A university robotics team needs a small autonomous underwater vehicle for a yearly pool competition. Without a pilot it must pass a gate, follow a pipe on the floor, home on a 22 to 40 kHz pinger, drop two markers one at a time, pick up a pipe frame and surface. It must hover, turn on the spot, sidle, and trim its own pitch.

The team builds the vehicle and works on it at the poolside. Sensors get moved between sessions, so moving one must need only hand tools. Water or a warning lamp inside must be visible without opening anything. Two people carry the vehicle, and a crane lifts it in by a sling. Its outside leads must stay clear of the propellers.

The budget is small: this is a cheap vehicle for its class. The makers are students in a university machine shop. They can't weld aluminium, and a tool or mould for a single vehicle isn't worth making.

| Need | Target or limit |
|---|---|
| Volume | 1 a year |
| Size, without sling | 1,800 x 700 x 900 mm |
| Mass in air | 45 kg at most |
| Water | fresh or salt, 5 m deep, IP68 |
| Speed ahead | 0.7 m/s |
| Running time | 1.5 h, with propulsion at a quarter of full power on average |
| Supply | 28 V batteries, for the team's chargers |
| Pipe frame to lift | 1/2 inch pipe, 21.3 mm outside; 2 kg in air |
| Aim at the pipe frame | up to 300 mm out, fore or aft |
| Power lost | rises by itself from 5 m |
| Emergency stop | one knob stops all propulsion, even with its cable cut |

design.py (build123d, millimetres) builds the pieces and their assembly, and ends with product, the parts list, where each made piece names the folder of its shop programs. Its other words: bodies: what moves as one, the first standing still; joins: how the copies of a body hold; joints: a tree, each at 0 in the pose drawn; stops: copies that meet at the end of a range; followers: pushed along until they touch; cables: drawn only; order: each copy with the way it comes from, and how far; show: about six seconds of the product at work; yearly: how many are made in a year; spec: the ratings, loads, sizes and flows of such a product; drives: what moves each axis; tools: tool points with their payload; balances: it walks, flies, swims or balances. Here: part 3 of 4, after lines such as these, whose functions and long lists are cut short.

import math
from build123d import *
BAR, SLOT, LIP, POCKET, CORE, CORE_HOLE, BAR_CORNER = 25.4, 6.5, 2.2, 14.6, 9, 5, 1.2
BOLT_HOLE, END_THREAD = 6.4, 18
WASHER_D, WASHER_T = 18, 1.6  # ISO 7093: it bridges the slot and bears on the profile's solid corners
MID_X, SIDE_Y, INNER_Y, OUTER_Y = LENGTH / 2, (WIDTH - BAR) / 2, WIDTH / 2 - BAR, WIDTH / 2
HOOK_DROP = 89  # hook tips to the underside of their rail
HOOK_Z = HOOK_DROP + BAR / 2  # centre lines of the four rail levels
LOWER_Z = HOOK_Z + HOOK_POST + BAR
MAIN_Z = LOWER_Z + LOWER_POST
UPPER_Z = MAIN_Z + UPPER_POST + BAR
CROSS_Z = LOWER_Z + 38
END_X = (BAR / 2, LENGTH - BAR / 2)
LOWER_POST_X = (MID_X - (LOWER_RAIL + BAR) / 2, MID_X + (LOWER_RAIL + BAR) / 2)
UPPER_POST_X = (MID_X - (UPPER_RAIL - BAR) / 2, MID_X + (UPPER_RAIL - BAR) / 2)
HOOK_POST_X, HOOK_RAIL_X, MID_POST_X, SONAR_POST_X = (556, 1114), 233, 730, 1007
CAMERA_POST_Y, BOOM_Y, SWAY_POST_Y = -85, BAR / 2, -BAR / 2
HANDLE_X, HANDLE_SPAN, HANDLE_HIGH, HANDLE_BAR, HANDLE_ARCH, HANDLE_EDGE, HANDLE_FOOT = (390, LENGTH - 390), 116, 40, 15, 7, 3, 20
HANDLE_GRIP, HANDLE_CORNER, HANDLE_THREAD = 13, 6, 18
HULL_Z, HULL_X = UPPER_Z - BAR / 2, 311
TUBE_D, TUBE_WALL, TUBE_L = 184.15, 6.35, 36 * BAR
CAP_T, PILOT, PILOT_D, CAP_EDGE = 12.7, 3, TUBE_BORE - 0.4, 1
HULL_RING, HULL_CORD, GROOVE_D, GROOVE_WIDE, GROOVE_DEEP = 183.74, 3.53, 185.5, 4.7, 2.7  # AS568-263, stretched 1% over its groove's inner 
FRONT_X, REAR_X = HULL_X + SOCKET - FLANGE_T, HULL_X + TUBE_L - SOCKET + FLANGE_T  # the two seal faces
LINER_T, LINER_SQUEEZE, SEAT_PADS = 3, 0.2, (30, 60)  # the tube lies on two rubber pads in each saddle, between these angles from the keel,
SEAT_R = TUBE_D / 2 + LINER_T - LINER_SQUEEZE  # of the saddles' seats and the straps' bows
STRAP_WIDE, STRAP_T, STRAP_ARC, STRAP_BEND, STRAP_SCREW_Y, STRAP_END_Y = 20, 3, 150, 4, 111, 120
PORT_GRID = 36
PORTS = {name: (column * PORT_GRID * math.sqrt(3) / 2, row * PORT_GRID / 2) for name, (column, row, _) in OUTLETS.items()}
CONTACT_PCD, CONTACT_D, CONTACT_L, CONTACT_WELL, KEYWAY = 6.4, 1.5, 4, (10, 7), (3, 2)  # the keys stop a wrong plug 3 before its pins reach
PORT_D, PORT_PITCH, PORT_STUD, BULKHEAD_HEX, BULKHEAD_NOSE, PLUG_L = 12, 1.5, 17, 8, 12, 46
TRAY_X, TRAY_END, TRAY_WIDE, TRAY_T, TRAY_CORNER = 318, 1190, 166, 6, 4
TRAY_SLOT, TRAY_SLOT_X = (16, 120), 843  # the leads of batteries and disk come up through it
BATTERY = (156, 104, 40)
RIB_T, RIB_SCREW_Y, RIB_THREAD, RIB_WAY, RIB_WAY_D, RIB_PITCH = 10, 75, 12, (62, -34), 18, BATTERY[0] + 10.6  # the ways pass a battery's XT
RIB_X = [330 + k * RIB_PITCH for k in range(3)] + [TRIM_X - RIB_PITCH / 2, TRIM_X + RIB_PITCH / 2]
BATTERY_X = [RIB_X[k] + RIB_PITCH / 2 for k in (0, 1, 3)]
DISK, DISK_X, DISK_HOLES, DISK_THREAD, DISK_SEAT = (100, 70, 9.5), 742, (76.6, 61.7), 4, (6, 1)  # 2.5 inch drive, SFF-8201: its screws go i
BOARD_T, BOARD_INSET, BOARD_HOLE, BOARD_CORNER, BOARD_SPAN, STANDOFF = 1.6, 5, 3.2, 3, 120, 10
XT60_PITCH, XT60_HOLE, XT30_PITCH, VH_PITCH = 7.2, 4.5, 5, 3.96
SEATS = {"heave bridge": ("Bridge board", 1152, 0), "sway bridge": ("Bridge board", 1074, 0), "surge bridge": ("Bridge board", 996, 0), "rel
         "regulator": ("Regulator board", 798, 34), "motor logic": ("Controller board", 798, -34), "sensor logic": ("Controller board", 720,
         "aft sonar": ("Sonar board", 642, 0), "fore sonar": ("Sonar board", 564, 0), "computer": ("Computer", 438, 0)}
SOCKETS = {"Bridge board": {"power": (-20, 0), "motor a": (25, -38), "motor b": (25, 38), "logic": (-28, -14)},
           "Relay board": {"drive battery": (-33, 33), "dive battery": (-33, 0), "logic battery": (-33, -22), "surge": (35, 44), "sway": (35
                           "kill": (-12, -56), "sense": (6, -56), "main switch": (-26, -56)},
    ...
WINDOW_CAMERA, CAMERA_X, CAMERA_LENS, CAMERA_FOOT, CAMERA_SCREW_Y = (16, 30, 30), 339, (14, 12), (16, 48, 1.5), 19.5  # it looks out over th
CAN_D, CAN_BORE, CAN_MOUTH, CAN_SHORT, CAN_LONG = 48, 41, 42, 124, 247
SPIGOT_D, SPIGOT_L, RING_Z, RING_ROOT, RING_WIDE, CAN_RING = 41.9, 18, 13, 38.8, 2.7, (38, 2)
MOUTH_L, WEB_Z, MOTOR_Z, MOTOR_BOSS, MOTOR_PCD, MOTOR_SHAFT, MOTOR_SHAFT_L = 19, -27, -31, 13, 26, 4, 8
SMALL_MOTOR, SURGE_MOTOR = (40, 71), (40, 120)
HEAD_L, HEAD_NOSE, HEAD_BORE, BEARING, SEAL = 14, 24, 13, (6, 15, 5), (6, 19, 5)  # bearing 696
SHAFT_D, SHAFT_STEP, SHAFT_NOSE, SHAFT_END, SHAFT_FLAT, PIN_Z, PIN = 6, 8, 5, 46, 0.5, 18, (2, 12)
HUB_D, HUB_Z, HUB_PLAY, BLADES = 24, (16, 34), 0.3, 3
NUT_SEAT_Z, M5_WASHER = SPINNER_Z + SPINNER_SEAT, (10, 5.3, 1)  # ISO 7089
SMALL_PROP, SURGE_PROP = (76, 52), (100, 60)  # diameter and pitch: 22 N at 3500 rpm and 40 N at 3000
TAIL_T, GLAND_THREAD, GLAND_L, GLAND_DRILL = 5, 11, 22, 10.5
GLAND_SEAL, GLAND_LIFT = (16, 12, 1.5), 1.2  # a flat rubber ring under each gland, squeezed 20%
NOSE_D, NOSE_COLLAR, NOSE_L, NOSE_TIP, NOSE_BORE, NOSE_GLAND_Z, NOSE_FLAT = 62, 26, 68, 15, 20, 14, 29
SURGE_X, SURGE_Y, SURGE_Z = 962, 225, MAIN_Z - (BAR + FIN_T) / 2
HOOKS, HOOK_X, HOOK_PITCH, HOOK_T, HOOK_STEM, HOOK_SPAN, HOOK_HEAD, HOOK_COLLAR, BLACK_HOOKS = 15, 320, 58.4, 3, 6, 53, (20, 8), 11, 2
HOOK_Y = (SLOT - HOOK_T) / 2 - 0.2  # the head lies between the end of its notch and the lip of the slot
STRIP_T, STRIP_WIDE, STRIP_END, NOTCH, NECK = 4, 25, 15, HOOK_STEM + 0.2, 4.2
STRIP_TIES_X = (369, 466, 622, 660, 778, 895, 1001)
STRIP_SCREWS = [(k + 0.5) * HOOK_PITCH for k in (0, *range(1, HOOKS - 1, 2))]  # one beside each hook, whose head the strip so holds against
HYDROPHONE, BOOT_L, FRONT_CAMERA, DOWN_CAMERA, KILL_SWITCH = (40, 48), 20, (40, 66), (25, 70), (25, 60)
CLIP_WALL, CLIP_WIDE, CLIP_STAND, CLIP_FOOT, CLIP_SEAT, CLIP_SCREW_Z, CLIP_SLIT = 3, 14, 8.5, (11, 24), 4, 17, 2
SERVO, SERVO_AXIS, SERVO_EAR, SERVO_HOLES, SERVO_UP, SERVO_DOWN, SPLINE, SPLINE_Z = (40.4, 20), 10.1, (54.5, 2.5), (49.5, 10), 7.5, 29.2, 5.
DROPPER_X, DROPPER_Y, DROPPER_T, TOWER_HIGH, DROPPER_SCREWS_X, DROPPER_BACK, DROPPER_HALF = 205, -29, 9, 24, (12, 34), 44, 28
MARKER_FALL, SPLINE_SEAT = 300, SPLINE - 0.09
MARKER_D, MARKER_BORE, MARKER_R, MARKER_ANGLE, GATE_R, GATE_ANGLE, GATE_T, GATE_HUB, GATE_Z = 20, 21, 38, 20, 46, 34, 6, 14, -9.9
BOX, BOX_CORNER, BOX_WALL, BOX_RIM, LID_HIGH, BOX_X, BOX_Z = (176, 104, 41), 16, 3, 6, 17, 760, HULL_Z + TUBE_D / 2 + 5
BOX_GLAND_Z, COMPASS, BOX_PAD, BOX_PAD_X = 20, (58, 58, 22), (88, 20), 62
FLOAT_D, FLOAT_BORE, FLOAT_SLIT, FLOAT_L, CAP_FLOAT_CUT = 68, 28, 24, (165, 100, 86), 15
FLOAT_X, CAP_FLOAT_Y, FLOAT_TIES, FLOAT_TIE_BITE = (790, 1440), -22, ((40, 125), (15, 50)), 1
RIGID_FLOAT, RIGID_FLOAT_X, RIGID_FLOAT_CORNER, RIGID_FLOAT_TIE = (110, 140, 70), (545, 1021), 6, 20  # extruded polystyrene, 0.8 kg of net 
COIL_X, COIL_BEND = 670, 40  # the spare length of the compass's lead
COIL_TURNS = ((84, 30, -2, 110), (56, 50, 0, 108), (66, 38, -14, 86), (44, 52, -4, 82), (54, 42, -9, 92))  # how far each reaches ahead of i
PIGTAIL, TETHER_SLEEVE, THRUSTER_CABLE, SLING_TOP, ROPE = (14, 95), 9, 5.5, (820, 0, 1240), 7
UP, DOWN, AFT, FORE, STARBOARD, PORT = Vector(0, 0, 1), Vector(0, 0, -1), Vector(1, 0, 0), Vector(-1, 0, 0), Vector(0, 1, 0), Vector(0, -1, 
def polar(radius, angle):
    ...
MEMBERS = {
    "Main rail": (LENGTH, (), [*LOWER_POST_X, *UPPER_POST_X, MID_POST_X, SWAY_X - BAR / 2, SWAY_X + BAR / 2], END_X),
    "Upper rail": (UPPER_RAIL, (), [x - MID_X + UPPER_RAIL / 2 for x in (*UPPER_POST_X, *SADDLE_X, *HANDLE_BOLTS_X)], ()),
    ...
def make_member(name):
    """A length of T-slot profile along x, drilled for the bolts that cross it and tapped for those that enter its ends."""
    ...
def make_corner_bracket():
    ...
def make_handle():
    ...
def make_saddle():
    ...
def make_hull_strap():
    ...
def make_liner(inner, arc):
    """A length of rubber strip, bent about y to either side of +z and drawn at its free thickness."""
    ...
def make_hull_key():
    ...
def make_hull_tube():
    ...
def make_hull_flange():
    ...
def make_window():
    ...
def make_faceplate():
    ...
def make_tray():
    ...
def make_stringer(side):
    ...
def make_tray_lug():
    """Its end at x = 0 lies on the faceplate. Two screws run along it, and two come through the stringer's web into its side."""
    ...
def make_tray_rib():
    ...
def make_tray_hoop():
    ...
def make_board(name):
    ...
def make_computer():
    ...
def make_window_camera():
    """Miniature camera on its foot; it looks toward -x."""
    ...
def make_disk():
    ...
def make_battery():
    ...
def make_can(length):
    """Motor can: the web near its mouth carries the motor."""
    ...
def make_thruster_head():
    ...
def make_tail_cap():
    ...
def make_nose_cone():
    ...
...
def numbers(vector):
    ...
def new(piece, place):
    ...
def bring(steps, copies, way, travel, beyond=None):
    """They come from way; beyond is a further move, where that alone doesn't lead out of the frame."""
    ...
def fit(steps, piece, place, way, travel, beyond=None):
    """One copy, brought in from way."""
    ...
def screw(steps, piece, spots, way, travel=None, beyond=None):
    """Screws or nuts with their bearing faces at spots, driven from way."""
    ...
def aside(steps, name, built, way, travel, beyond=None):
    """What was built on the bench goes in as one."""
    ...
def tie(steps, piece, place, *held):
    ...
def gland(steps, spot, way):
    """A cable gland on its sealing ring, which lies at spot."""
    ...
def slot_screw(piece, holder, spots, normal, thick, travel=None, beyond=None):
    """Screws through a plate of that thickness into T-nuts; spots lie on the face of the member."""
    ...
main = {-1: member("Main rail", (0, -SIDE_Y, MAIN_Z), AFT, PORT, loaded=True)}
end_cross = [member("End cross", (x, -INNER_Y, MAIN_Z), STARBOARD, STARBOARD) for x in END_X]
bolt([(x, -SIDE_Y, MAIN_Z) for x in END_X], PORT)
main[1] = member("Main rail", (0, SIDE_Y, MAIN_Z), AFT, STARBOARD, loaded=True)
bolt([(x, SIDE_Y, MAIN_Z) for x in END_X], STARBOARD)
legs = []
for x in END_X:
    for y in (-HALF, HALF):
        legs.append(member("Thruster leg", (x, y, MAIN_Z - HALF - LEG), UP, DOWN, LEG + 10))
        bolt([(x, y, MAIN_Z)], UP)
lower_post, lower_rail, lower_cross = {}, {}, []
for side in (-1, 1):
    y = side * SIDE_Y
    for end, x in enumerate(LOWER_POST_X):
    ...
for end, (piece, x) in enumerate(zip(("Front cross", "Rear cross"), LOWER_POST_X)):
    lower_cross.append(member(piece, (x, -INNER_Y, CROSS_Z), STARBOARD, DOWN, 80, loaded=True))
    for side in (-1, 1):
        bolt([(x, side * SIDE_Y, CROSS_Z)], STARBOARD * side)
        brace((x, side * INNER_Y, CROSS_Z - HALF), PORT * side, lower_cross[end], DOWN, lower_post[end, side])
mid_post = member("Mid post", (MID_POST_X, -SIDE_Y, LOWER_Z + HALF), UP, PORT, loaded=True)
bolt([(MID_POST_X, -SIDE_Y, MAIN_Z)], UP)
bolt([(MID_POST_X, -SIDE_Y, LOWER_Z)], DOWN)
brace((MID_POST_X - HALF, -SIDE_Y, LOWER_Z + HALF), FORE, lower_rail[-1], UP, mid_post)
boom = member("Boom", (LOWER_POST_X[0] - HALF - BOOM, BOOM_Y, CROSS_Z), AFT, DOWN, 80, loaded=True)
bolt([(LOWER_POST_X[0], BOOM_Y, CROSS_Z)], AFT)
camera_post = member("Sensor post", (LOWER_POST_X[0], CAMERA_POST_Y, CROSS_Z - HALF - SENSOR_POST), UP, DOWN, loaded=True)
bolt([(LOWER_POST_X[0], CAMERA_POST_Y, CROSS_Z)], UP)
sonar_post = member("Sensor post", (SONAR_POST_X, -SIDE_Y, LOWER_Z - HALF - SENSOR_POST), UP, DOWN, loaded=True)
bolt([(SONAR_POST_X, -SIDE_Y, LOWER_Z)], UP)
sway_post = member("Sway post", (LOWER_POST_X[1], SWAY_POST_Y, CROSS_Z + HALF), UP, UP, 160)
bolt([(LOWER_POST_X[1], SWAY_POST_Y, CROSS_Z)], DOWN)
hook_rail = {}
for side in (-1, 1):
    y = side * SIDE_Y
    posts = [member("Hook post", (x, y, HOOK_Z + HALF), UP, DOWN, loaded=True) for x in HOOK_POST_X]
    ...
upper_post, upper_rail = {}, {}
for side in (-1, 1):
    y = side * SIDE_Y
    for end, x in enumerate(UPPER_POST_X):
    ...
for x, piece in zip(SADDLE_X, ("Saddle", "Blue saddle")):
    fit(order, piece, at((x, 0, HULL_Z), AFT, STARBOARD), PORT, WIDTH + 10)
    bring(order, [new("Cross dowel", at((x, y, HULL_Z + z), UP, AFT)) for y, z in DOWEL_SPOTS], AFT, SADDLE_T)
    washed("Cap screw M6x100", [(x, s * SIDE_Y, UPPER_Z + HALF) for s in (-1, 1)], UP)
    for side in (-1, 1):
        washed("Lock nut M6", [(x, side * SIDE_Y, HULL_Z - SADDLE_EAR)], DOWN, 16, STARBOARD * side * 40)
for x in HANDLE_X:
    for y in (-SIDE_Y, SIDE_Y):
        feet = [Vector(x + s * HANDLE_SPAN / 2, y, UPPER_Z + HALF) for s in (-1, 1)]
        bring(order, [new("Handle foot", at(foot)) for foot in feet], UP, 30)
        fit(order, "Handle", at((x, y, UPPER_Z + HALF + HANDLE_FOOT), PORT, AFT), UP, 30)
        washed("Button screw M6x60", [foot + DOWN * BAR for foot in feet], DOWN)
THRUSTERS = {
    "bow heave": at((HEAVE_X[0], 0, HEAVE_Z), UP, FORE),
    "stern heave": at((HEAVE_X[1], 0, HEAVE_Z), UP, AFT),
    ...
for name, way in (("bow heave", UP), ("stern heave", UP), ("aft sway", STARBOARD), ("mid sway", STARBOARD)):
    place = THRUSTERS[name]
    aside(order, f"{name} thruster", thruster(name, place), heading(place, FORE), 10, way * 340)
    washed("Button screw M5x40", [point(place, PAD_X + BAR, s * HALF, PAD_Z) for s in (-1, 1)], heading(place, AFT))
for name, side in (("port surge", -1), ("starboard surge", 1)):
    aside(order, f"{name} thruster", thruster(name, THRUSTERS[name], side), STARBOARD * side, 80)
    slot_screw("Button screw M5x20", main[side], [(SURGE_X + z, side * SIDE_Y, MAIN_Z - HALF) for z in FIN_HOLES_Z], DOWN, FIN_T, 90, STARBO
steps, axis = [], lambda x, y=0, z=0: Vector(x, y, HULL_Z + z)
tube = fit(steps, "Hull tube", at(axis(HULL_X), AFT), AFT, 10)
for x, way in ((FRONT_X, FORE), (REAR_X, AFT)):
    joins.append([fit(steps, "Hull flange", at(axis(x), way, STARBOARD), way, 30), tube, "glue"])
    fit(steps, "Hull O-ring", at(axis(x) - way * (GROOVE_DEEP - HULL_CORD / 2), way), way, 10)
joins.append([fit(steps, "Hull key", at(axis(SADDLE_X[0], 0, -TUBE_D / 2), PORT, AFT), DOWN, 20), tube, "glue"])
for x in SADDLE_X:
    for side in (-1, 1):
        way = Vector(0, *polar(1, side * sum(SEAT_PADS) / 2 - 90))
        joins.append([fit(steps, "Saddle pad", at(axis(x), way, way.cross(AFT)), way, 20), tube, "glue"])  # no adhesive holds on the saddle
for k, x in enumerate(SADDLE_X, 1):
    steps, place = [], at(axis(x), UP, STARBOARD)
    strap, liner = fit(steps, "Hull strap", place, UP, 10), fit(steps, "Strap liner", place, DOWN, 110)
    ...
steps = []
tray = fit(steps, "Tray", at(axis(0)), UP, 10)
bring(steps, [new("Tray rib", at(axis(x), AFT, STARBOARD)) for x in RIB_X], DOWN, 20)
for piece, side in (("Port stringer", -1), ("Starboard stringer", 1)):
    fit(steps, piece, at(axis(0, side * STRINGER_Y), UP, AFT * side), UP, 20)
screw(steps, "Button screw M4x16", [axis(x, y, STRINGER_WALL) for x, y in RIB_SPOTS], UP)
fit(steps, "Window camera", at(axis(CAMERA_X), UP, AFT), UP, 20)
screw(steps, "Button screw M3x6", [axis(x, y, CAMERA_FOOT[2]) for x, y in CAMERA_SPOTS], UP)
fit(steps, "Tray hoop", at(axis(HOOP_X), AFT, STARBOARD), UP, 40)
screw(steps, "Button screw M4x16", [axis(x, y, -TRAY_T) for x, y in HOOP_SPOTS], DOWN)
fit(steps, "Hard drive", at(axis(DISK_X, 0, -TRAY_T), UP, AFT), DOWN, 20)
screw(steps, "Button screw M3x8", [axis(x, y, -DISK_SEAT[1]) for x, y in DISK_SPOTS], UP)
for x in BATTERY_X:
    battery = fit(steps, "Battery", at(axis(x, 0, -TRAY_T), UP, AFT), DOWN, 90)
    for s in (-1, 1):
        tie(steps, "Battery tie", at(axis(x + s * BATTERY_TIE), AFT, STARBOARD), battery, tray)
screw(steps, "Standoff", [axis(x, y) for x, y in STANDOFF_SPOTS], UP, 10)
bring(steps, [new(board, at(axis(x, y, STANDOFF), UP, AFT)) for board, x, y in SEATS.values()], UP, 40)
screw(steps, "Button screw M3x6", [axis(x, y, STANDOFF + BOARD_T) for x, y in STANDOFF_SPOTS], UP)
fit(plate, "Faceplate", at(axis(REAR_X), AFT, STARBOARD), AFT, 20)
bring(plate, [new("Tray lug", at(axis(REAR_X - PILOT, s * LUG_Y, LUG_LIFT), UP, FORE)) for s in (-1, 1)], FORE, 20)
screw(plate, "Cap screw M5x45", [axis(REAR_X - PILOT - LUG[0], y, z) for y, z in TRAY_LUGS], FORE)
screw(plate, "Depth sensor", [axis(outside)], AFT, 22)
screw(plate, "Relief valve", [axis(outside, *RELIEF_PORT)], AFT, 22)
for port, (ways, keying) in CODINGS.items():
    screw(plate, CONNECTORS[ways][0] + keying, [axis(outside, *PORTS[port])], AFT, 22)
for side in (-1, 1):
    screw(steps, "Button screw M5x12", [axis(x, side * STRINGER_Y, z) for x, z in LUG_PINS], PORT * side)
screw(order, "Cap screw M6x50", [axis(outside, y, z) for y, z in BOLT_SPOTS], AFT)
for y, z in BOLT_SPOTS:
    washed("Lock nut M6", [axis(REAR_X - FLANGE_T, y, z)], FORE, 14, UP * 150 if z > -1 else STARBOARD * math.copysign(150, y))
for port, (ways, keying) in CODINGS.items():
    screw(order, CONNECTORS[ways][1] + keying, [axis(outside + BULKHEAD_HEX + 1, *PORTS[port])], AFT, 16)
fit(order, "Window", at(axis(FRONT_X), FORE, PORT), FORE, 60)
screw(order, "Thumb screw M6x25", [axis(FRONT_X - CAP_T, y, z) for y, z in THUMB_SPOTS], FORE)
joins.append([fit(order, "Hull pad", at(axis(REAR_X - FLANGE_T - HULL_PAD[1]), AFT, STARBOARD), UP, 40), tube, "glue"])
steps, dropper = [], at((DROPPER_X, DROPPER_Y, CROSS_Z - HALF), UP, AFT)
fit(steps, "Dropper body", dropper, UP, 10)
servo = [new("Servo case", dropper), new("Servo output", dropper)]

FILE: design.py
screw(steps, "Button screw M3x10", [point(dropper, x, y, SERVO_EAR[1]) for x, y in SERVO_SPOTS], UP)
gate = fit(steps, "Marker gate", dropper * Pos(0, 0, GATE_Z), DOWN, 10)
bodies["gate"] = [gate, servo[1], *screw(steps, "Button screw M3x8", [point(dropper, 0, 0, GATE_Z - GATE_T)], DOWN)]
joins.append([gate, servo[1], "press"])
aside(order, "dropper", steps, DOWN, 120)
slot_screw("Button screw M5x16", boom, [point(dropper, x, y, 0) for x, y in DROPPER_SPOTS], DOWN, DROPPER_T)
joints.append({"name": "gate", "type": "hinge", "on": "frame", "moves": "gate", "at": numbers(dropper.position), "axis": numbers(UP), "range": [-45, 45]})
drives.append({"joint": "gate", "by": servo, "rated": 0.3, "peak": 1, "speed": 300})
for (x, y), name in zip(MARKER_SPOTS, ("port marker", "starboard marker")):
    seat = point(dropper, x, y, GATE_Z + MARKER_D / 2)
    bodies[name] = [fit(order, "Marker", at(seat), UP, 60)]
    joints.append({"name": name, "type": "slide", "on": "frame", "moves": name, "at": numbers(seat), "axis": numbers(DOWN), "range": [0, MARKER_FALL], "comes_out": True})
    falling.append({"joint": name, "between": [*bodies[name], gate], "toward": 1})  # it lies on the gate by its weight, and falls when that swings clear


def clip(holder, spot, normal, along, d, beyond=None):
    """Screws a clip to a member; the ring lies CLIP_SCREW_Z back from spot. Gives the clip and its place."""
    place = at(Vector(spot) + normal * (d / 2 + CLIP_STAND) - along * CLIP_SCREW_Z, along, normal)
    copy = fit(order, f"Clip {d}", place, normal, 35, beyond)
    slot_screw("Button screw M5x10", holder, [spot], normal, CLIP_SEAT, 45, beyond)
    return copy, place


def pinch(copy, place, d, held):
    screw(order, "Tapping screw 2.9x13", [point(place, 6, clip_lug(d), 0)], heading(place, AFT))
    joins.append([copy, held, "clamp"])


# Hydrophones: member, screw, face, clip's axis, the way the boot points
SONARS = {"sonar 1": (camera_post, (LOWER_POST_X[0], CAMERA_POST_Y - HALF, 262), PORT, AFT, AFT),
          "sonar 2": (main[-1], (640, -SIDE_Y, MAIN_Z - HALF), DOWN, AFT, AFT),
          "sonar 3": (main[-1], (872, -SIDE_Y, MAIN_Z + HALF), UP, AFT, FORE),
          "sonar 4": (main[-1], (980, -SIDE_Y, MAIN_Z + HALF), UP, AFT, FORE),
          "sonar 5": (sonar_post, (SONAR_POST_X, -OUTER_Y, 229), PORT, UP, UP),
          "sonar 6": (lower_post[1, -1], (LOWER_POST_X[1], -OUTER_Y, 427), PORT, UP, UP),
          "sonar 7": (sonar_post, (SONAR_POST_X, -INNER_Y, 262), STARBOARD, AFT, AFT)}
leads = {}  # where each sensor's cable begins
for name, (holder, spot, normal, along, boot) in SONARS.items():
    beyond = PORT * 160 if name == "sonar 4" else None
    copy, place = clip(holder, spot, normal, along, HYDROPHONE[0], beyond)
    unit = [new(piece, at(place.position, boot)) for piece in ("Hydrophone", "Hydrophone boot")]
    bring(order, unit, FORE if name == "sonar 3" else -boot, 55, beyond and beyond + UP * 80)
    pinch(copy, place, HYDROPHONE[0], unit[0])
    leads[name] = place.position + boot * (HYDROPHONE[1] / 2 + BOOT_L)
for name, size, holder, spot, normal, along, ahead in (("front camera", FRONT_CAMERA, lower_cross[0], (LOWER_POST_X[0], 50, CROSS_Z + HALF), UP, AFT, 17),
                                                       ("down camera", DOWN_CAMERA, camera_post, (LOWER_POST_X[0], CAMERA_POST_Y + HALF, 276), STARBOARD, UP, 0)):
    copy, place = clip(holder, spot, normal, along, size[0])
    pinch(copy, place, size[0], fit(order, name.capitalize(), place * Pos(0, 0, -ahead), -along, 50))
    leads[name] = point(place, 0, 0, size[1] / 2 - ahead)
copy, place = clip(upper_post[1, 1], (UPPER_POST_X[1], OUTER_Y, 588), STARBOARD, DOWN, KILL_SWITCH[0])
kill = [new(piece, at(place.position)) for piece in ("Kill switch", "Kill knob")]
bring(order, kill, UP, 60)
pinch(copy, place, KILL_SWITCH[0], kill[0])
leads["kill"], bodies["kill knob"] = place.position + DOWN * KILL_SWITCH[1] / 2, [kill[1]]
joints.append({"name": "kill", "type": "slide", "on": "frame", "moves": "kill knob", "at": numbers(place.position), "axis": numbers(DOWN), "range": [0, 6], "holds_by": kill})

# The compass rides in its box on top, away from the motors
steps = []
box = fit(steps, "Box", at((BOX_X, 0, BOX_Z), UP, AFT), UP, 10)
pads = [new("Box pad", at(axis(BOX_X + s * BOX_PAD_X - BOX_PAD[1] / 2), AFT, STARBOARD)) for s in (-1, 1)]
bring(steps, pads, DOWN, 20)
gland(steps, (BOX_X - BOX[0] / 2, 0, BOX_Z + BOX_GLAND_Z), FORE)
screw(steps, "Gland nut", [(BOX_X - BOX[0] / 2 + BOX_WALL, 0, BOX_Z + BOX_GLAND_Z)], AFT, 10)
joins.extend([glued, box, "glue"] for glued in (*pads, fit(steps, "Compass", at((BOX_X + 20, 0, BOX_Z + BOX_WALL), UP, AFT), UP, 50)))
lid = fit(steps, "Box lid", at((BOX_X, 0, LID_Z), UP, AFT), UP, 20)
aside(order, "box", steps, UP, 40)
tie(order, "Box tie", at(axis(BOX_X), AFT, STARBOARD), lid, tube)

# Hook strips, floats and ties
hooks = []
for side in (-1, 1):
    steps, y = [], side * SIDE_Y
    strip = fit(steps, "Hook strip", at((HOOK_X, y, HOOK_DROP - STRIP_T), UP, AFT), UP, 10)
    row = [new("Black hook" if k < BLACK_HOOKS else "White hook", at((HOOK_X + k * HOOK_PITCH, y + HOOK_Y + HOOK_T / 2, 0), PORT, AFT)) for k in range(HOOKS)]
    bring(steps, row, STARBOARD, 20)
    hooks.append(row[HOOKS // 2])
    aside(order, f"hooks {len(hooks)}", steps, DOWN, 20)
    slot_screw("Button screw M5x10", hook_rail[side], [(HOOK_X + x, y, HOOK_DROP) for x in STRIP_SCREWS], DOWN, STRIP_T, 20, STARBOARD * side * 40)
    for x in STRIP_TIES_X:
        tie(order, "Strip tie", at((x, y, HOOK_Z), AFT, STARBOARD), strip, hook_rail[side])
# The noodles spring over their rails, slide along them to set the trim, and are then tied shut
for piece, rail, place, way, spots in (("Long float", upper_rail[-1], at((FLOAT_X[0], -SIDE_Y, UPPER_Z), AFT, UP), DOWN, FLOAT_TIES[0]),
                                       ("Short float", main[-1], at((FLOAT_X[1], -SIDE_Y, MAIN_Z), AFT, STARBOARD), PORT, FLOAT_TIES[1])):
    noodle = fit(order, piece, place, way, 50)
    joins.append([noodle, rail, "snap"])
    for z in spots:
        tie(order, "Float tie", at(point(place, 0, 0, z), AFT, DOWN), noodle)
joins.append([fit(order, "Cap float", at((END_X[1], CAP_FLOAT_Y - FLOAT_L[2] / 2, MAIN_Z + HALF - CAP_FLOAT_CUT), STARBOARD, DOWN), UP, 20), end_cross[1], "glue"])
# The rigid floats lie evenly about the centre of mass; each has two ties, so that one can fail
for x in RIGID_FLOAT_X:
    block = fit(order, "Rigid float", at(axis(x - RIGID_FLOAT[2] / 2), AFT, STARBOARD), UP, 40)
    for s in (-1, 1):
        tie(order, "Foam tie", at(axis(x + s * RIGID_FLOAT_TIE), AFT, STARBOARD), block, tube)
PIGTAIL_AT = Vector(0, SIDE_Y, MAIN_Z + HALF + PIGTAIL[0] / 2)
pigtail = fit(order, "Tether plug", at(PIGTAIL_AT, AFT), UP, 20)
tie(order, "Pigtail tie", at((70, SIDE_Y, MAIN_Z), AFT, STARBOARD), pigtail, main[1])
tie(order, "Tether tie", at((207, SIDE_Y, MAIN_Z), AFT, STARBOARD), main[1])
tie(order, "Leg tie", at((END_X[0], 0, 402), UP, STARBOARD), *legs[:2])
for holder, spot, along, bare in ((lower_rail[-1], (455, -SIDE_Y, LOWER_Z), AFT, STARBOARD), (lower_rail[-1], (775, -SIDE_Y, LOWER_Z), AFT, STARBOARD), (main[-1], (545, -SIDE_Y, MAIN_Z), FORE, PORT),
                                  (main[-1], (150, -SIDE_Y, MAIN_Z), FORE, PORT), (lower_rail[1], (790, SIDE_Y, LOWER_Z), AFT, DOWN), (lower_post[0, -1], (LOWER_POST_X[0], -SIDE_Y, 405), UP, FORE),
                                  (camera_post, (LOWER_POST_X[0], CAMERA_POST_Y, 304), UP, FORE)):
    tie(order, "Bundle tie", at(spot, along, bare), holder)
tie(order, "Loom tie", at((1090, -SIDE_Y, MAIN_Z), FORE, PORT), main[-1])
tie(order, "Loom tie", at((372, SIDE_Y, LOWER_Z), AFT, DOWN), lower_rail[1])
# Between two of its ties, no lead is long enough to reach a propeller
for piece, holder, along, bare, spots in (("Lead tie", main[-1], FORE, PORT, on_x(-SIDE_Y, MAIN_Z, 775)), ("Loom tie", main[-1], FORE, PORT, on_x(-SIDE_Y, MAIN_Z, 887, 1020, 1236)),
                                          ("Lead tie", lower_post[1, -1], DOWN, FORE, on_z(LOWER_POST_X[1], -SIDE_Y, 395)), ("Lead tie", lower_rail[-1], AFT, STARBOARD, on_x(-SIDE_Y, LOWER_Z, 1140)),
                                          ("Bundle tie", main[1], AFT, STARBOARD, on_x(SIDE_Y, MAIN_Z, 870, 1020, 1236)), ("Bundle tie", main[1], AFT, UP, on_x(SIDE_Y, MAIN_Z, 360)),
                                          ("Bundle tie", lower_post[1, 1], UP, STARBOARD, on_z(LOWER_POST_X[1], SIDE_Y, 398, 444)), ("Bundle tie", lower_rail[1], AFT, DOWN, on_x(SIDE_Y, LOWER_Z, 480, 1140)),
                                          ("Loom tie", lower_post[0, 1], DOWN, FORE, on_z(LOWER_POST_X[0], SIDE_Y, 405)), ("Bundle tie", sway_post, UP, FORE, on_z(LOWER_POST_X[1], SWAY_POST_Y, 368, 434)),
                                          ("Bundle tie", upper_rail[1], AFT, STARBOARD, on_x(SIDE_Y, UPPER_Z, COIL_X, 900, 1120)),
                                          ("Loom tie", main[-1], AFT, PORT, on_x(-SIDE_Y, MAIN_Z, 65)), ("Loom tie", end_cross[0], STARBOARD, FORE, [(END_X[0], -64, MAIN_Z)])):
    for spot in spots:
        tie(order, piece, at(spot, along, bare), holder)

# ---------------------------------------------------------------- cables
# Rails: three 28 V lithium-ion batteries (7 cells in series, 29.4 V full, 7.5 Ah), each with a protection board, a thermistor and a fuse of its own.
# Each outlet is fused again and switched on the relay board, by a 16 A relay whose tungsten pre-contact takes the inrush of the capacitors behind it (255 A for 0.22 ms).
#   drive battery: surge bridge (15 A fuse, 2 x 6.3 A, duty held to 24 V) and sway bridge (10 A, 2 x 4.3 A, duty held to 19 V); dive battery: heave bridge (10 A, 2 x 4.3 A, 19 V).
#   logic battery (5 A): regulator board, 12 V 3 A for the computer and the sonar boards, 5 V 2 A for the servo; the computer feeds the cameras, the compass, the disk and, by USB, the controller boards.
# Wires: 4 mm2 from each battery (21.2 A, fused at 30), 2.5 mm2 behind the 15 A fuse, 1.5 mm2 behind those of 10 A, 1 mm2 to each thruster, 0.75 mm2 to the regulator and the computer.
# Each battery's charge lead of 0.5 mm2, fused at 5 A and blocked by a diode, goes to a pair of contacts of the charge bulkhead, which is blanked off in the water.
# Each thruster: its bridge channel with a Hall current sensor, a lead to its bulkhead, and a two-core cable of 1 mm2. There are no brakes or encoders.
# The peak currents are 7.9 A and 5.4 A. A bridge chops at 8.3 A, so that a start, a reversal or a fouled propeller stays within the 10 A of its plug and blows no shared fuse.
# Motor logic drives the three bridges and gives the dropper's servo its pulse. Sensor logic reads the depth sensor, all four outlets and the kill state.
# Seven hydrophones, on three moulded leads, go to the jacks of the two sonar boards. These square the waves, and sonar logic reads all seven at once, on one port, every 0.5 microseconds.
# Cameras, compass and tether go to the computer. The camera behind the window steers the vehicle; the one on the front cross watches what lies close ahead.
# The shorting plug at the top of the faceplate is the main switch. One pole of the kill switch lies in series with the coils of the three motor relays, behind a 0.2 A resettable fuse.
# The relay board measures the loops through its other pole and through the shorting plug, and takes more than 5 and 10 ohms as open. Sea water, some 250 ohms, holds neither shut:
# with the knob pressed, its cable cut, its coil feed shorted to its loop or the plug pulled, all six thrusters stop.

cables = []


def run(d, finish, *corners):
    """A cable along straight runs between corners, which it rounds at a little over three diameters, or at the radius that a fourth number gives."""
    path, radii = [Vector(tuple(c)[:3]) for c in corners], [(*c, 3.3 * d)[3] for c in corners]
    ways = [(b - a).normalized() for a, b in zip(path, path[1:])]
    through = [(path[0], ways[0])]
    for corner, radius, before, after in zip(path[1:], radii[1:], ways, ways[1:]):
        back = radius * math.tan(math.radians(before.get_angle(after)) / 2)
        through += [(corner - before * back, before), (corner + after * back, after)]
    through.append((path[-1], ways[-1]))
    cables.append({"d": d, "finish": finish, "through": [["frame", numbers(p), numbers(way)] for k, (p, way) in enumerate(through) if not k or (p - through[k - 1][0]).length > 0.5]})


PLUG_X = REAR_X + CAP_T + BULKHEAD_HEX + 1 + PLUG_L
BROWN, BLACK, GREY, RED, BLUE = "#6b3520 rubber", "black rubber", "#b9b4b4 rubber", "#c0283c plastic", "#3050a0 plastic"
POLE_COLOURS = (RED, BLACK)
WIRE = {4: 4.2, 2.5: 3.4, 1.5: 2.8, 1: 2.4, 0.75: 2.2, 0.5: 1.8}  # silicone wire for 200 C, one for each pole: its mm2 and its diameter
STERN_X, STERN_FACE = 1295, LOWER_POST_X[1] + HALF  # where the runs along the rails turn inboard; the back of the rear posts


def outboard(port, d, finish, low, *corners, branch=0):
    """From a plug on the faceplate aft, down to low, and on through corners. The branches of a moulded lead lie side by side."""
    y, z = PORTS[port]
    drop = PLUG_X + 26 + (z + 2 * PORT_GRID) / 4
    run(d, finish, axis(PLUG_X, y + 2 * branch, z), axis(drop, y + d * branch, z), (drop, y + d * branch, low), *corners)


def motor_lead(name):
    """The last corners of a thruster's cable: through its gland to the tags of its motor."""
    place = THRUSTERS[name]
    if "surge" in name:
        return [point(place, SURGE_Y - 112, 0, -CAN_LONG - NOSE_GLAND_Z), point(place, 0, 0, -CAN_LONG - NOSE_GLAND_Z), point(place, 0, 0, MOTOR_Z - SURGE_MOTOR[1] - 2)]
    return [point(place, 0, 0, -CAN_SHORT - TAIL_T - GLAND_L - 26), point(place, 0, 0, MOTOR_Z - SMALL_MOTOR[1] - 2)]


def port_post(y, off, swing):
    """Under the main rail, down the back of the port rear post, and out round it."""
    return (STERN_X + off, y + 40, 480), (STERN_FACE + off, y, 440), (STERN_FACE + off, y, 378), (STERN_FACE + swing, LANE_Y - 2, 342)


def starboard_post(x, turn, y):
    """Down the inner side of the starboard rear post, over the rear cross, and along the top of the lower rail, over the bolts of the hook posts."""
    humps = [(post + dx, y, RAIL_TOP + dz) for post in HOOK_POST_X[::-1] for dx, dz in ((22, 0), (0, 5.5), (-22, 0))]
    return (x + 26, 100, 500), (x, INNER_Y - 3.7, 458), (x, INNER_Y - 3.7, turn), (1212, INNER_Y - 3.7, turn), (1172, y, RAIL_TOP), *humps


LANE_Y, BEHIND_X, RAIL_TOP = -OUTER_Y - BUNDLE / 2 - 0.2, LOWER_POST_X[0] + HALF + BUNDLE / 2 + 0.2, LOWER_Z + HALF + BUNDLE / 2 + 0.2
lane, second_lane = lambda x, k: (x, LANE_Y, LOWER_Z + (k - 0.7) * BUNDLE), lambda x, k: (x, LANE_Y - 4.4, LOWER_Z + (k - 0.2) * BUNDLE)
inner = lambda x, k: (x, 2.3 - INNER_Y, MAIN_Z + (k - 1.5) * 5)
outboard("bow sonar", BUNDLE, BROWN, 570, *port_post(-131, 3.7, 20), lane(STERN_FACE + 20, 0), lane(410, 0), (372, LANE_Y, leads["sonar 1"].Z), leads["sonar 1"] + AFT * 30, leads["sonar 1"])
outboard("down camera", BUNDLE, BROWN, 530, *port_post(-138, 3.7, 13), lane(STERN_FACE + 13, 1), lane(BEHIND_X + 12, 1), (BEHIND_X + 12, LANE_Y, 372), (320, -95, 372), (325, leads["down camera"].Y, 320),
         leads["down camera"] + UP * 26, leads["down camera"])
outboard("front camera", BUNDLE, BROWN, 566, *starboard_post(LOWER_POST_X[1] - 8, 371, 131), (450, 131, RAIL_TOP), leads["front camera"] + AFT * 70, leads["front camera"])
outboard("dropper", 4, BLACK, 560, inner(STERN_X, 2), inner(130, 2), (130, -90, 450), point(dropper, 24, 0, 80), point(dropper, 24, 0, SERVO_DOWN))
outboard("high sonars", 4, BLACK, 565, inner(STERN_X, 0), inner(725, 0), (700, -108, leads["sonar 2"].Z), leads["sonar 2"] + AFT * 14, leads["sonar 2"], branch=1)
outboard("high sonars", 4, BLACK, 575, inner(STERN_X, 1), inner(860, 1), (795, -108, 492), leads["sonar 3"] + FORE * 16, leads["sonar 3"])
outboard("high sonars", 4, BLACK, 585, inner(STERN_X, 3), inner(862, 3), (862, -94, 505), (897, -100, leads["sonar 4"].Z), leads["sonar 4"] + FORE * 22, leads["sonar 4"], branch=-1)
outboard("aft sonars", 4, BLACK, 590, *port_post(-141, 8, 25), second_lane(STERN_FACE + 25, 1), second_lane(1070, 1), leads["sonar 5"] + UP * (LOWER_Z - leads["sonar 5"].Z), leads["sonar 5"])
outboard("aft sonars", 4, BLACK, 560, (1310, -110, 525), leads["sonar 6"] + UP * 70, leads["sonar 6"], branch=-1)
outboard("aft sonars", 4, BLACK, 580, *port_post(-134.5, 8, 29), second_lane(STERN_FACE + 29, 0), second_lane(1100, 0), (1078, LANE_Y - 4.4, leads["sonar 7"].Z + 8), leads["sonar 7"] + AFT * 30, leads["sonar 7"], branch=1)
outboard("kill", 4, BLACK, 560, (1290, leads["kill"].Y, 545), leads["kill"] + DOWN * 30, leads["kill"])
port_lead, starboard_lead = lambda x, off=7.5: (x, off - INNER_Y, MAIN_Z - 9), lambda x: (x, INNER_Y - 3, MAIN_Z - 9)
outboard("port surge", THRUSTER_CABLE, BROWN, 545, port_lead(STERN_X), port_lead(755), *motor_lead("port surge"))
outboard("starboard surge", THRUSTER_CABLE, BROWN, 560, starboard_lead(STERN_X), starboard_lead(755), *motor_lead("starboard surge"))
outboard("stern heave", THRUSTER_CABLE, BLACK, 515, *on_z(STERN_FACE + 4.6, SWAY_POST_Y - 9, 460, 345), motor_lead("stern heave")[0] + FORE * 30, *motor_lead("stern heave"))
outboard("aft sway", THRUSTER_CABLE, BLACK, 555, *port_post(-149.5, 3, 3)[:3], (STERN_FACE + 5, -176, 345), motor_lead("aft sway")[0] + DOWN * 57, *motor_lead("aft sway"))
outboard("mid sway", THRUSTER_CABLE, BROWN, 605, *starboard_post(LOWER_POST_X[1], 364.5, SIDE_Y), *on_z(BEHIND_X, SIDE_Y, RAIL_TOP, 425), *on_x(SIDE_Y, MAIN_Z - HALF - 4, 330, 378),
         motor_lead("mid sway")[0] + FORE * 32, *motor_lead("mid sway"))
LEG_LEAD = Vector(HALF + 6, -BAR - THRUSTER_CABLE / 2 - 0.2, 0)  # down the port side of the bow's legs, where it is in no camera's way
outboard("bow heave", THRUSTER_CABLE, BROWN, 550, *port_post(-144.2, 3, 7), lane(STERN_FACE + 7, 2), lane(BEHIND_X, 2), (BEHIND_X, -146, 380), (BEHIND_X, -146, 418), (BEHIND_X, 4 - INNER_Y, 446),
         port_lead(BEHIND_X, 4), port_lead(BAR + 4, 4), (BAR + 4, -44, MAIN_Z - 9), LEG_LEAD + UP * 440, LEG_LEAD + UP * 385, (34, -30, motor_lead("bow heave")[0].Z), *motor_lead("bow heave"))
SLEEVE_Z = MAIN_Z + HALF + TETHER_SLEEVE / 2
outboard("tether", 5, BLACK, 550, *starboard_post(LOWER_POST_X[1] + 7, 359, 148.5), (345, 148.5, RAIL_TOP), (345, 156, 440), (345, 156, SLEEVE_Z), (270, 156, SLEEVE_Z), (242, SIDE_Y, SLEEVE_Z),
         (160, SIDE_Y, SLEEVE_Z), PIGTAIL_AT + AFT * PIGTAIL[1])
run(TETHER_SLEEVE, BLACK, (236, SIDE_Y, SLEEVE_Z), (168, SIDE_Y, SLEEVE_Z))
# The compass's lead runs along the starboard upper rail; its spare length is coiled there, and each turn passes through a tie
COIL_Y, COIL_Z, GLAND_Z = INNER_Y - 2.3, UPPER_Z + 10, BOX_Z + BOX_GLAND_Z
COIL = [corner for k, (fore, aft, lean, high) in enumerate(COIL_TURNS)
        for corner in ((COIL_X - fore, COIL_Y, COIL_Z - 4 * k, COIL_BEND), (COIL_X - fore, COIL_Y + lean, COIL_Z + high, COIL_BEND), (COIL_X + aft, COIL_Y + lean, COIL_Z + high, COIL_BEND),
                       (COIL_X + aft, COIL_Y, COIL_Z - 4 * k - 4, COIL_BEND))]
y, z = PORTS["compass"]
run(4, GREY, axis(PLUG_X, y, z), axis(PLUG_X + 30, y, z), (PLUG_X + 30, COIL_Y, COIL_Z), *COIL, (COIL_X - 65, COIL_Y, COIL_Z - 4 * len(COIL_TURNS), COIL_BEND), (COIL_X - 65, 80, GLAND_Z, COIL_BEND), (COIL_X - 65, 0, GLAND_Z, COIL_BEND),
    (BOX_X + 20 - COMPASS[0] / 2, 0, GLAND_Z))


def socket(seat, name):
    board, x, y = SEATS[seat]
    u, v = SOCKETS[board][name]
    return axis(x + u, y + v, STANDOFF + BOARD_T + 1)


def poles(seat, name):
    """Plus and minus of a power socket."""
    across = FORE if name == "power" and "bridge" in seat else STARBOARD if "battery" in name else PORT
    pitch = XT60_PITCH if "battery" in name else VH_PITCH if "computer" in (seat, name) else XT30_PITCH
    return [socket(seat, name) + across * s * pitch / 2 for s in (1, -1)]


def over(spot, high):
    return Vector(spot.X, spot.Y, HULL_Z + high)


def jumper(d, finish, a, b, high):
    run(d, finish, a, over(a, high), over(b, high), b)


def inboard(y, z, d, finish, b, high):
    """From the back of a bulkhead up behind the tray's end, and forward to a socket."""
    start, lean = axis(REAR_X + CAP_T - PORT_STUD, y, z), y * min(1, 44 / (abs(y) + 1))
    run(d, finish, start, start + FORE * 14, axis(TRAY_END + 12, lean, high), over(b, high), b) if abs(z - high) > 12 else run(d, finish, start, start + FORE * 30, over(b, high), b)


MOTORS = [("bow heave", "heave bridge", "motor a"), ("stern heave", "heave bridge", "motor b"), ("mid sway", "sway bridge", "motor a"), ("aft sway", "sway bridge", "motor b"),
          ("starboard surge", "surge bridge", "motor b"), ("port surge", "surge bridge", "motor a")]
INSIDE = [("kill", "relays", "kill"), ("main switch", "relays", "main switch"), ("dropper", "motor logic", "d"),
          ("compass", "computer", "serial"), ("tether", "computer", "ethernet"), ("front camera", "computer", "video 1"), ("down camera", "computer", "video 2"),
          *[(port, "aft sonar" if k < 4 else "fore sonar", f"jack {k % 4 + 1}") for k, port in enumerate(["bow sonar", *3 * ["high sonars"], *3 * ["aft sonars"]])]]
for k, (port, *end) in enumerate(MOTORS):
    y, z = PORTS[port]
    for s, finish, pole in zip((-1, 1), POLE_COLOURS, poles(*end)):
        inboard(y + s * WIRE[1] / 2, z, WIRE[1], finish, pole, 41 + 2.5 * k)
for k, (port, *end) in enumerate(INSIDE):
    inboard(*PORTS[port], 3, BLACK, socket(*end), 44 + 3 * ((k + 6) % 7))
inboard(0, 0, 3, BLACK, socket("sensor logic", "a"), 53)
inboard(*PORTS["dropper"], 2.5, RED, socket("regulator", "servo"), 56)
jumper(3, RED, axis(CAMERA_X, 0, WINDOW_CAMERA[2]), socket("computer", "video 3"), 54)
for k, (area, start, end) in enumerate([(2.5, ("relays", "surge"), ("surge bridge", "power")), (1.5, ("relays", "sway"), ("sway bridge", "power")), (1.5, ("relays", "heave"), ("heave bridge", "power")),
                                        (0.75, ("relays", "logic"), ("regulator", "in")), (0.75, ("regulator", "computer"), ("computer", "power"))]):
    for finish, a, b in zip(POLE_COLOURS, poles(*start), poles(*end)):
        jumper(WIRE[area], finish, a, b, 42 + 3 * (k % 4))
for k, (d, finish, start, end) in enumerate([
        (2.5, RED, ("regulator", "aft sonar"), ("aft sonar", "power")), (2.5, RED, ("regulator", "fore sonar"), ("fore sonar", "power")),
        (3, GREY, ("motor logic", "a"), ("heave bridge", "logic")), (3, GREY, ("motor logic", "b"), ("sway bridge", "logic")),
        (3, GREY, ("motor logic", "c"), ("surge bridge", "logic")), (3, GREY, ("sensor logic", "d"), ("relays", "sense")), (3, GREY, ("sonar logic", "d"), ("aft sonar", "out")),
        (3, GREY, ("sonar logic", "e"), ("fore sonar", "out")), (3.5, BLUE, ("sensor logic", "usb"), ("computer", "usb 1")), (3.5, BLUE, ("motor logic", "usb"), ("computer", "usb 2")),
        (3.5, BLUE, ("sonar logic", "usb"), ("computer", "usb 3"))], 1):
    jumper(d, finish, socket(*start), socket(*end), 42 + 3 * (k % 4))
# The batteries' leads pass the ribs to starboard and come up through the tray's slot; their charge leads go aft through the port ways
for k, (x, name, rise, drop) in enumerate(zip(BATTERY_X, ("logic battery", "dive battery", "drive battery"), (32, 43, 54), (-1, 1, 0))):
    way = math.copysign(1, TRAY_SLOT_X - x)
    for s, finish, pole in zip((1, -1), POLE_COLOURS, poles("relays", name)):
        y, z, up = RIB_WAY[0] + s * WIRE[4] / 2, RIB_WAY[1] + drop * WIRE[4] / 2, rise + s * WIRE[4] / 2
        run(WIRE[4], finish, axis(x + (25 - 5 * s) * way, BATTERY[1] / 2, z), axis(x + (45 - 5 * s) * way, y, z), axis(TRAY_SLOT_X + 2 * way, y, z), axis(TRAY_SLOT_X + 2 * way, up, -8),
            axis(TRAY_SLOT_X + 2 * way, up, 44 + 2 * k), over(pole, 44 + 2 * k), pole)
        y, z = (u + v for u, v in zip(RIB_WAY, polar(4, 120 * k + 15 * s)))
        u, v = (a + b for a, b in zip(PORTS["charge"], polar(CONTACT_PCD / 2, 120 * k + 30 * s)))
        run(WIRE[0.5], finish, axis(x - 30, -BATTERY[1] / 2, z), axis(x, -y, z), axis(RIB_X[-1] + 20, -y, z), axis(TRAY_END, u, v), axis(REAR_X + CAP_T - PORT_STUD, u, v))
b = socket("computer", "disk")
run(3, RED, axis(DISK_X + DISK[0] / 2, -20, -12), axis(TRAY_SLOT_X, -20, -12), axis(TRAY_SLOT_X, -20, 38), over(b, 48), b)

for x, way, eye in zip(HANDLE_X, (1, -1), ("#efeadc fabric", "#857c68 fabric")):
    for y in (-SIDE_Y, SIDE_Y):
        grip = Vector(x + way * 30, y, UPPER_Z + HALF + HANDLE_FOOT + HANDLE_HIGH - HANDLE_GRIP - 4)
        up = (Vector(SLING_TOP) - grip).normalized()
        across, knot = up.cross(AFT).normalized() * 26, grip + up * 160
        run(ROPE, eye, knot, grip + up * 60 + across, grip + across, grip - across, grip + up * 60 - across, knot)
        run(2.6 * ROPE, "#e6dcc4 fabric", knot - up * 12, knot + up * 26)
        run(ROPE, "#efeadc fabric", knot, SLING_TOP)


def copies(piece, shape):
    return [place * shape for place in places[piece]]


if __name__ == "__main__":
    assembly = Compound(children=[
        *copies("Main rail", make_member("Main rail")),  # Main rail
        *copies("Upper rail", make_member("Upper rail")),  # Upper rail
        *copies("Lower rail", make_member("Lower rail")),  # Lower rail
        *copies("Hook rail", make_member("Hook rail")),  # Hook rail
        *copies("End cross", make_member("End cross")),  # End cross
        *copies("Front cross", make_member("Front cross")),  # Front cross
        *copies("Rear cross", make_member("Rear cross")),  # Rear cross
        *copies("Upper post", make_member("Upper post")),  # Upper post
        *copies("Lower post", make_member("Lower post")),  # Lower post
        *copies("Hook post", make_member("Hook post")),  # Hook post
        *copies("Mid post", make_member("Mid post")),  # Mid post
        *copies("Sensor post", make_member("Sensor post")),  # Sensor post
        *copies("Thruster leg", make_member("Thruster leg")),  # Thruster leg
        *copies("Sway post", make_member("Sway post")),  # Sway post
        *copies("Boom", make_member("Boom")),  # Boom
        *copies("Corner bracket", make_corner_bracket()),  # Corner bracket
        *copies("Handle", make_handle()),  # Handle
        *copies("Saddle", make_saddle()),  # Saddle
        *copies("Blue saddle", make_saddle()),  # Blue saddle
        *copies("Hull strap", make_hull_strap()),  # Hull strap
        *copies("Hull key", make_hull_key()),  # Hull key
        *copies("Hull tube", make_hull_tube()),  # Hull tube
        *copies("Hull flange", make_hull_flange()),  # Hull flange
        *copies("Window", make_window()),  # Window
        *copies("Faceplate", make_faceplate()),  # Faceplate
        *copies("Tray", make_tray()),  # Tray
        *copies("Tray rib", make_tray_rib()),  # Tray rib
        *copies("Tray hoop", make_tray_hoop()),  # Tray hoop
        *copies("Port stringer", make_stringer(-1)),  # Port stringer
        *copies("Starboard stringer", make_stringer(1)),  # Starboard stringer
        *copies("Tray lug", make_tray_lug()),  # Tray lug
        *copies("Bridge board", make_board("Bridge board")),  # Bridge board
        *copies("Relay board", make_board("Relay board")),  # Relay board
        *copies("Regulator board", make_board("Regulator board")),  # Regulator board
        *copies("Controller board", make_board("Controller board")),  # Controller board
        *copies("Sonar board", make_board("Sonar board")),  # Sonar board
        *copies("Small can", make_can(CAN_SHORT)),  # Small can
        *copies("Surge can", make_can(CAN_LONG)),  # Surge can
        *copies("Thruster head", make_thruster_head()),  # Thruster head
        *copies("Tail cap", make_tail_cap()),  # Tail cap
        *copies("Nose cone", make_nose_cone()),  # Nose cone
        *copies("Propeller shaft", make_propeller_shaft()),  # Propeller shaft
        *copies("Drive sleeve", make_drive_sleeve()),  # Drive sleeve
        *copies("Spinner", make_spinner()),  # Spinner
        *copies("Small propeller", make_propeller(*SMALL_PROP)),  # Small propeller
        *copies("Right propeller", make_propeller(*SURGE_PROP)),  # Right propeller
        *copies("Left propeller", make_propeller(*SURGE_PROP, hand=-1)),  # Left propeller
        *copies("Small nozzle", make_small_nozzle()),  # Small nozzle
        *copies("Nut bar", make_nut_bar()),  # Nut bar
        *copies("Surge nozzle", make_surge_nozzle()),  # Surge nozzle
        *copies("White hook", make_hook()),  # White hook
        *copies("Black hook", make_hook()),  # Black hook
        *copies("Hook strip", make_hook_strip()),  # Hook strip
        *copies("Clip 40", make_clip(40)),  # Clip 40
        *copies("Clip 25", make_clip(25)),  # Clip 25
        *copies("Dropper body", make_dropper_body()),  # Dropper body
        *copies("Marker gate", make_marker_gate()),  # Marker gate
        *copies("Long float", make_float(FLOAT_L[0])),  # Long float
        *copies("Short float", make_float(FLOAT_L[1])),  # Short float
        *copies("Cap float", make_cap_float()),  # Cap float
        *copies("Box pad", make_box_pad()),  # Box pad
        *copies("Hull pad", make_hull_pad()),  # Hull pad
        *copies("Rigid float", make_rigid_float()),  # Rigid float
        *copies("Button screw M3x6", make_screw("button", 3, 6)),  # Button screw M3x6
        *copies("Button screw M3x8", make_screw("button", 3, 8)),  # Button screw M3x8
        *copies("Button screw M3x10", make_screw("button", 3, 10)),  # Button screw M3x10
        *copies("Button screw M3x12", make_screw("button", 3, 12)),  # Button screw M3x12
        *copies("Button screw M4x16", make_screw("button", 4, 16)),  # Button screw M4x16
        *copies("Button screw M5x10", make_screw("button", 5, 10)),  # Button screw M5x10
        *copies("Button screw M5x12", make_screw("button", 5, 12)),  # Button screw M5x12
        *copies("Button screw M5x16", make_screw("button", 5, 16)),  # Button screw M5x16
        *copies("Button screw M5x20", make_screw("button", 5, 20)),  # Button screw M5x20
        *copies("Button screw M5x35", make_screw("button", 5, 35)),  # Button screw M5x35
        *copies("Button screw M5x40", make_screw("button", 5, 40)),  # Button screw M5x40
        *copies("Button screw M6x40", make_screw("button", 6, 40)),  # Button screw M6x40
        *copies("Button screw M6x60", make_screw("button", 6, 60)),  # Button screw M6x60
        *copies("Cap screw M3x8", make_screw("cap", 3, 8)),  # Cap screw M3x8
        *copies("Cap screw M5x45", make_screw("cap", 5, 45)),  # Cap screw M5x45
        *copies("Cap screw M6x50", make_screw("cap", 6, 50)),  # Cap screw M6x50
        *copies("Cap screw M6x100", make_screw("cap", 6, 100)),  # Cap screw M6x100
        *copies("Sunk screw M3x10", make_screw("sunk", 3, 10)),  # Sunk screw M3x10
        *copies("Set screw M3x4", make_screw("set", 3, 4)),  # Set screw M3x4
        *copies("Tapping screw 2.9x13", make_tapping_screw()),  # Tapping screw 2.9x13
        *copies("Lock nut M5", make_lock_nut(5)),  # Lock nut M5

        *copies("Lock nut M6", make_lock_nut(6)),  # Lock nut M6
        *copies("Drive pin", make_sleeve(PIN[0], 0, PIN[1])),  # Drive pin
        *copies("Marker", make_marker()),  # Marker
        *copies("Cross dowel", make_cross_dowel()),  # Cross dowel
        *copies("Washer M5", make_sleeve(*M5_WASHER)),  # Washer M5
        *copies("Large washer M6", make_sleeve(WASHER_D, BOLT_HOLE, WASHER_T)),  # Large washer M6
        *copies("Strap liner", make_liner(SEAT_R - LINER_T, STRAP_ARC)),  # Strap liner
        *copies("Saddle pad", make_liner(TUBE_D / 2, SEAT_PADS[1] - SEAT_PADS[0])),  # Saddle pad
        *copies("Relief valve", make_relief_valve()),  # Relief valve
        *copies("Bearing inner ring", make_sleeve(8.9, BEARING[0], BEARING[2])),  # Bearing inner ring
        *copies("Bearing outer ring", make_sleeve(BEARING[1], 9, BEARING[2])),  # Bearing outer ring
        *copies("Can O-ring", make_o_ring(*CAN_RING)),  # Can O-ring
        *copies("Hull O-ring", make_o_ring(GROOVE_D, HULL_CORD)),  # Hull O-ring
        *copies("Cable gland", make_gland()),  # Cable gland
        *copies("Gland seal", make_sleeve(*GLAND_SEAL)),  # Gland seal
        *copies("Gland nut", make_gland_nut()),  # Gland nut
        *copies("T-nut", make_slot_nut()),  # T-nut
        *copies("Thumb screw M6x25", make_thumb_screw()),  # Thumb screw M6x25
        *copies("Handle foot", make_sleeve(HANDLE_BAR, BOLT_HOLE, HANDLE_FOOT)),  # Handle foot
        *copies("Standoff", make_standoff()),  # Standoff
        *copies("Shaft seal", make_shaft_seal()),  # Shaft seal
        *copies("Shaft circlip", make_shaft_circlip()),  # Shaft circlip
        *copies("Bore ring", make_bore_ring()),  # Bore ring
        *copies("Coupling hub", make_coupling_hub()),  # Coupling hub
        *copies("Coupling disc", make_coupling_disc()),  # Coupling disc
        *copies("Small motor stator", make_motor_stator(SMALL_MOTOR)),  # Small motor stator
        *copies("Small motor rotor", make_motor_rotor(SMALL_MOTOR)),  # Small motor rotor
        *copies("Surge motor stator", make_motor_stator(SURGE_MOTOR)),  # Surge motor stator
        *copies("Surge motor rotor", make_motor_rotor(SURGE_MOTOR)),  # Surge motor rotor
        *copies("Motor bulkhead", make_bulkhead(2, "")),  # Motor bulkhead
        *copies("Motor plug", make_plug(2, "")),  # Motor plug
        *copies("Motor bulkhead A", make_bulkhead(2, " A")),  # Motor bulkhead A
        *copies("Motor plug A", make_plug(2, " A")),  # Motor plug A
        *copies("Motor bulkhead B", make_bulkhead(2, " B")),  # Motor bulkhead B
        *copies("Motor plug B", make_plug(2, " B")),  # Motor plug B
        *copies("Motor bulkhead C", make_bulkhead(2, " C")),  # Motor bulkhead C
        *copies("Motor plug C", make_plug(2, " C")),  # Motor plug C
        *copies("Motor bulkhead D", make_bulkhead(2, " D")),  # Motor bulkhead D
        *copies("Motor plug D", make_plug(2, " D")),  # Motor plug D
        *copies("Motor bulkhead E", make_bulkhead(2, " E")),  # Motor bulkhead E
        *copies("Motor plug E", make_plug(2, " E")),  # Motor plug E
        *copies("Switch bulkhead", make_bulkhead(3, "")),  # Switch bulkhead
        *copies("Shorting plug", make_plug(3, "")),  # Shorting plug
        *copies("Kill bulkhead", make_bulkhead(4, "")),  # Kill bulkhead
        *copies("Kill plug", make_plug(4, "")),  # Kill plug
        *copies("Sonar bulkhead", make_bulkhead(5, "")),  # Sonar bulkhead
        *copies("Sonar plug", make_plug(5, "")),  # Sonar plug
        *copies("Sonar bulkhead A", make_bulkhead(5, " A")),  # Sonar bulkhead A
        *copies("Sonar plug A", make_plug(5, " A")),  # Sonar plug A
        *copies("Sonar bulkhead B", make_bulkhead(5, " B")),  # Sonar bulkhead B
        *copies("Sonar plug B", make_plug(5, " B")),  # Sonar plug B
        *copies("Charge bulkhead", make_bulkhead(6, "")),  # Charge bulkhead
        *copies("Blanking plug", make_plug(6, "")),  # Blanking plug
        *copies("Bulkhead connector", make_bulkhead(8, "")),  # Bulkhead connector
        *copies("Cable plug", make_plug(8, "")),  # Cable plug
        *copies("Bulkhead connector A", make_bulkhead(8, " A")),  # Bulkhead connector A
        *copies("Cable plug A", make_plug(8, " A")),  # Cable plug A
        *copies("Bulkhead connector B", make_bulkhead(8, " B")),  # Bulkhead connector B
        *copies("Cable plug B", make_plug(8, " B")),  # Cable plug B
        *copies("Bulkhead connector C", make_bulkhead(8, " C")),  # Bulkhead connector C
        *copies("Cable plug C", make_plug(8, " C")),  # Cable plug C
        *copies("Bulkhead connector D", make_bulkhead(8, " D")),  # Bulkhead connector D
        *copies("Cable plug D", make_plug(8, " D")),  # Cable plug D
        *copies("Depth sensor", make_depth_sensor()),  # Depth sensor
        *copies("Battery", make_battery()),  # Battery
        *copies("Computer", make_computer()),  # Computer
        *copies("Hard drive", make_disk()),  # Hard drive
        *copies("Hydrophone", make_hydrophone()),  # Hydrophone
        *copies("Hydrophone boot", make_hydrophone_boot()),  # Hydrophone boot
        *copies("Front camera", make_camera(FRONT_CAMERA)),  # Front camera
        *copies("Down camera", make_camera(DOWN_CAMERA)),  # Down camera
        *copies("Window camera", make_window_camera()),  # Window camera
        *copies("Kill switch", make_kill_switch()),  # Kill switch
        *copies("Kill knob", make_kill_knob()),  # Kill knob
        *copies("Tether plug", make_pigtail()),  # Tether plug
        *copies("Servo case", make_servo_case()),  # Servo case
        *copies("Servo output", make_servo_output()),  # Servo output
        *copies("Box", make_box()),  # Box
        *copies("Box lid", make_box_lid()),  # Box lid
        *copies("Compass", make_compass()),  # Compass
        *copies("Strip tie", make_tie("Strip tie")),  # Strip tie
        *copies("Bundle tie", make_tie("Bundle tie")),  # Bundle tie
        *copies("Lead tie", make_tie("Lead tie")),  # Lead tie
        *copies("Loom tie", make_tie("Loom tie")),  # Loom tie
        *copies("Pigtail tie", make_tie("Pigtail tie")),  # Pigtail tie
        *copies("Tether tie", make_tie("Tether tie")),  # Tether tie
        *copies("Leg tie", make_tie("Leg tie")),  # Leg tie
        *copies("Float tie", make_float_tie()),  # Float tie
        *copies("Battery tie", make_tie("Battery tie")),  # Battery tie
        *copies("Box tie", make_tie("Box tie")),  # Box tie
        *copies("Foam tie", make_tie("Foam tie")),  # Foam tie
    ])

PROFILE, BAR_STOCK, STAINLESS, ACETAL = "aluminium 6063-T6", "aluminium 6061-T6", "stainless steel 316", "acetal (POM)"
SILVER, BLACK_ANODISED, LIME = "#dcdad8 anodised aluminium", "#1b1b1e anodised aluminium", "#c6ee62 foam"
SMALL_MOTOR_NAME, SURGE_MOTOR_NAME = "brushed DC motor 40 x 71, 19 V 4.3 A, 3500 rpm", "brushed DC motor 40 x 120, 24 V 6.3 A, 3000 rpm"
STANDARDS = {"Button": "ISO7380", "Cap": "ISO4762", "Sunk": "ISO10642", "Set": "ISO4026"}


def made(folder, material, finish, **more):
    return {"folder": folder, "material": material, "finish": finish, **more}


def unit(name, material, finish, grams, **more):
    return {"bought": name, "material": material, "finish": finish, "grams": grams, **more}


def steel(name):
    return {"bought": name, "material": STAINLESS, "finish": "stainless steel"}


def thread(male, d, pitch, start, end, x=0, y=0):
    return {"male": male, "d": d, "pitch": pitch, "from": [x, y, start], "to": [x, y, end]}


MOTOR_THREADS = [thread(False, 3, 0.5, 0, -6, 0, s * MOTOR_PCD / 2) for s in (-1, 1)]
BULKHEAD_THREADS = [thread(True, PORT_D, PORT_PITCH, 0, -PORT_STUD), thread(True, 16, 1.5, BULKHEAD_HEX, BULKHEAD_HEX + BULKHEAD_NOSE)]
TURNS = 1440

product = {
    "name": "Open-frame student AUV",
    "yearly": 1,
    "pieces": {
        **{name: made(name.lower().replace(" ", "_"), PROFILE, SILVER) for name in MEMBERS},
        **{name: steel(f"{STANDARDS[name.split()[0]]} {name.split()[2]}") for name in places if " screw " in name and name.split()[0] in STANDARDS},
        "Corner bracket": made("corner_bracket", PROFILE, SILVER),
        "Handle": made("handle", BAR_STOCK, BLACK_ANODISED),
        "Saddle": made("saddle", "HDPE", "white plastic"),
        "Blue saddle": made("saddle", "HDPE", "#3c4270 plastic"),
        "Hull strap": made("hull_strap", "aluminium 5052-H32", "#b4b4b8 anodised aluminium"),
        "Hull key": made("hull_key", "acrylic", "clear"),
        "Hull tube": made("hull_tube", "acrylic", "clear"),
        "Hull flange": made("hull_flange", "acrylic", "#8577b5 plastic"),
        "Window": made("window", "acrylic", "clear"),
        "Faceplate": made("faceplate", BAR_STOCK, "#5a5a9c anodised aluminium"),
        "Tray": made("tray", "phenolic laminate", "#c99a6b plastic"),
        "Tray rib": made("tray_rib", "acrylic", "clear"),
        "Tray hoop": made("tray_hoop", "acrylic", "clear"),
        "Port stringer": made("port_stringer", PROFILE, "plain aluminium"),
        "Starboard stringer": made("starboard_stringer", PROFILE, "plain aluminium"),
        "Tray lug": made("tray_lug", BAR_STOCK, "plain aluminium"),
        "Bridge board": made("bridge_board", "FR4", "green"),
        "Relay board": made("relay_board", "FR4", "green"),
        "Regulator board": made("regulator_board", "FR4", "green"),
        "Controller board": made("controller_board", "FR4", "green"),
        "Sonar board": made("sonar_board", "FR4", "green"),
        "Small can": made("small_can", BAR_STOCK, BLACK_ANODISED),
        "Surge can": made("surge_can", BAR_STOCK, BLACK_ANODISED),
        "Thruster head": made("thruster_head", BAR_STOCK, BLACK_ANODISED),
        "Tail cap": made("tail_cap", BAR_STOCK, BLACK_ANODISED),
        "Nose cone": made("nose_cone", ACETAL, "#c4bcc6 plastic"),
        "Propeller shaft": made("propeller_shaft", STAINLESS, "stainless steel", threads=[thread(True, 5, 0.8, HUB_Z[1], SHAFT_END)]),
        "Drive sleeve": made("drive_sleeve", STAINLESS, "stainless steel"),
        "Spinner": made("spinner", ACETAL, "#f0ebc0 plastic"),
        "Small propeller": made("small_propeller", "PETG", "black plastic"),
        "Right propeller": made("right_propeller", "PETG", "black plastic"),
        "Left propeller": made("left_propeller", "PETG", "black plastic"),
        "Small nozzle": made("small_nozzle", "PETG", "black plastic"),
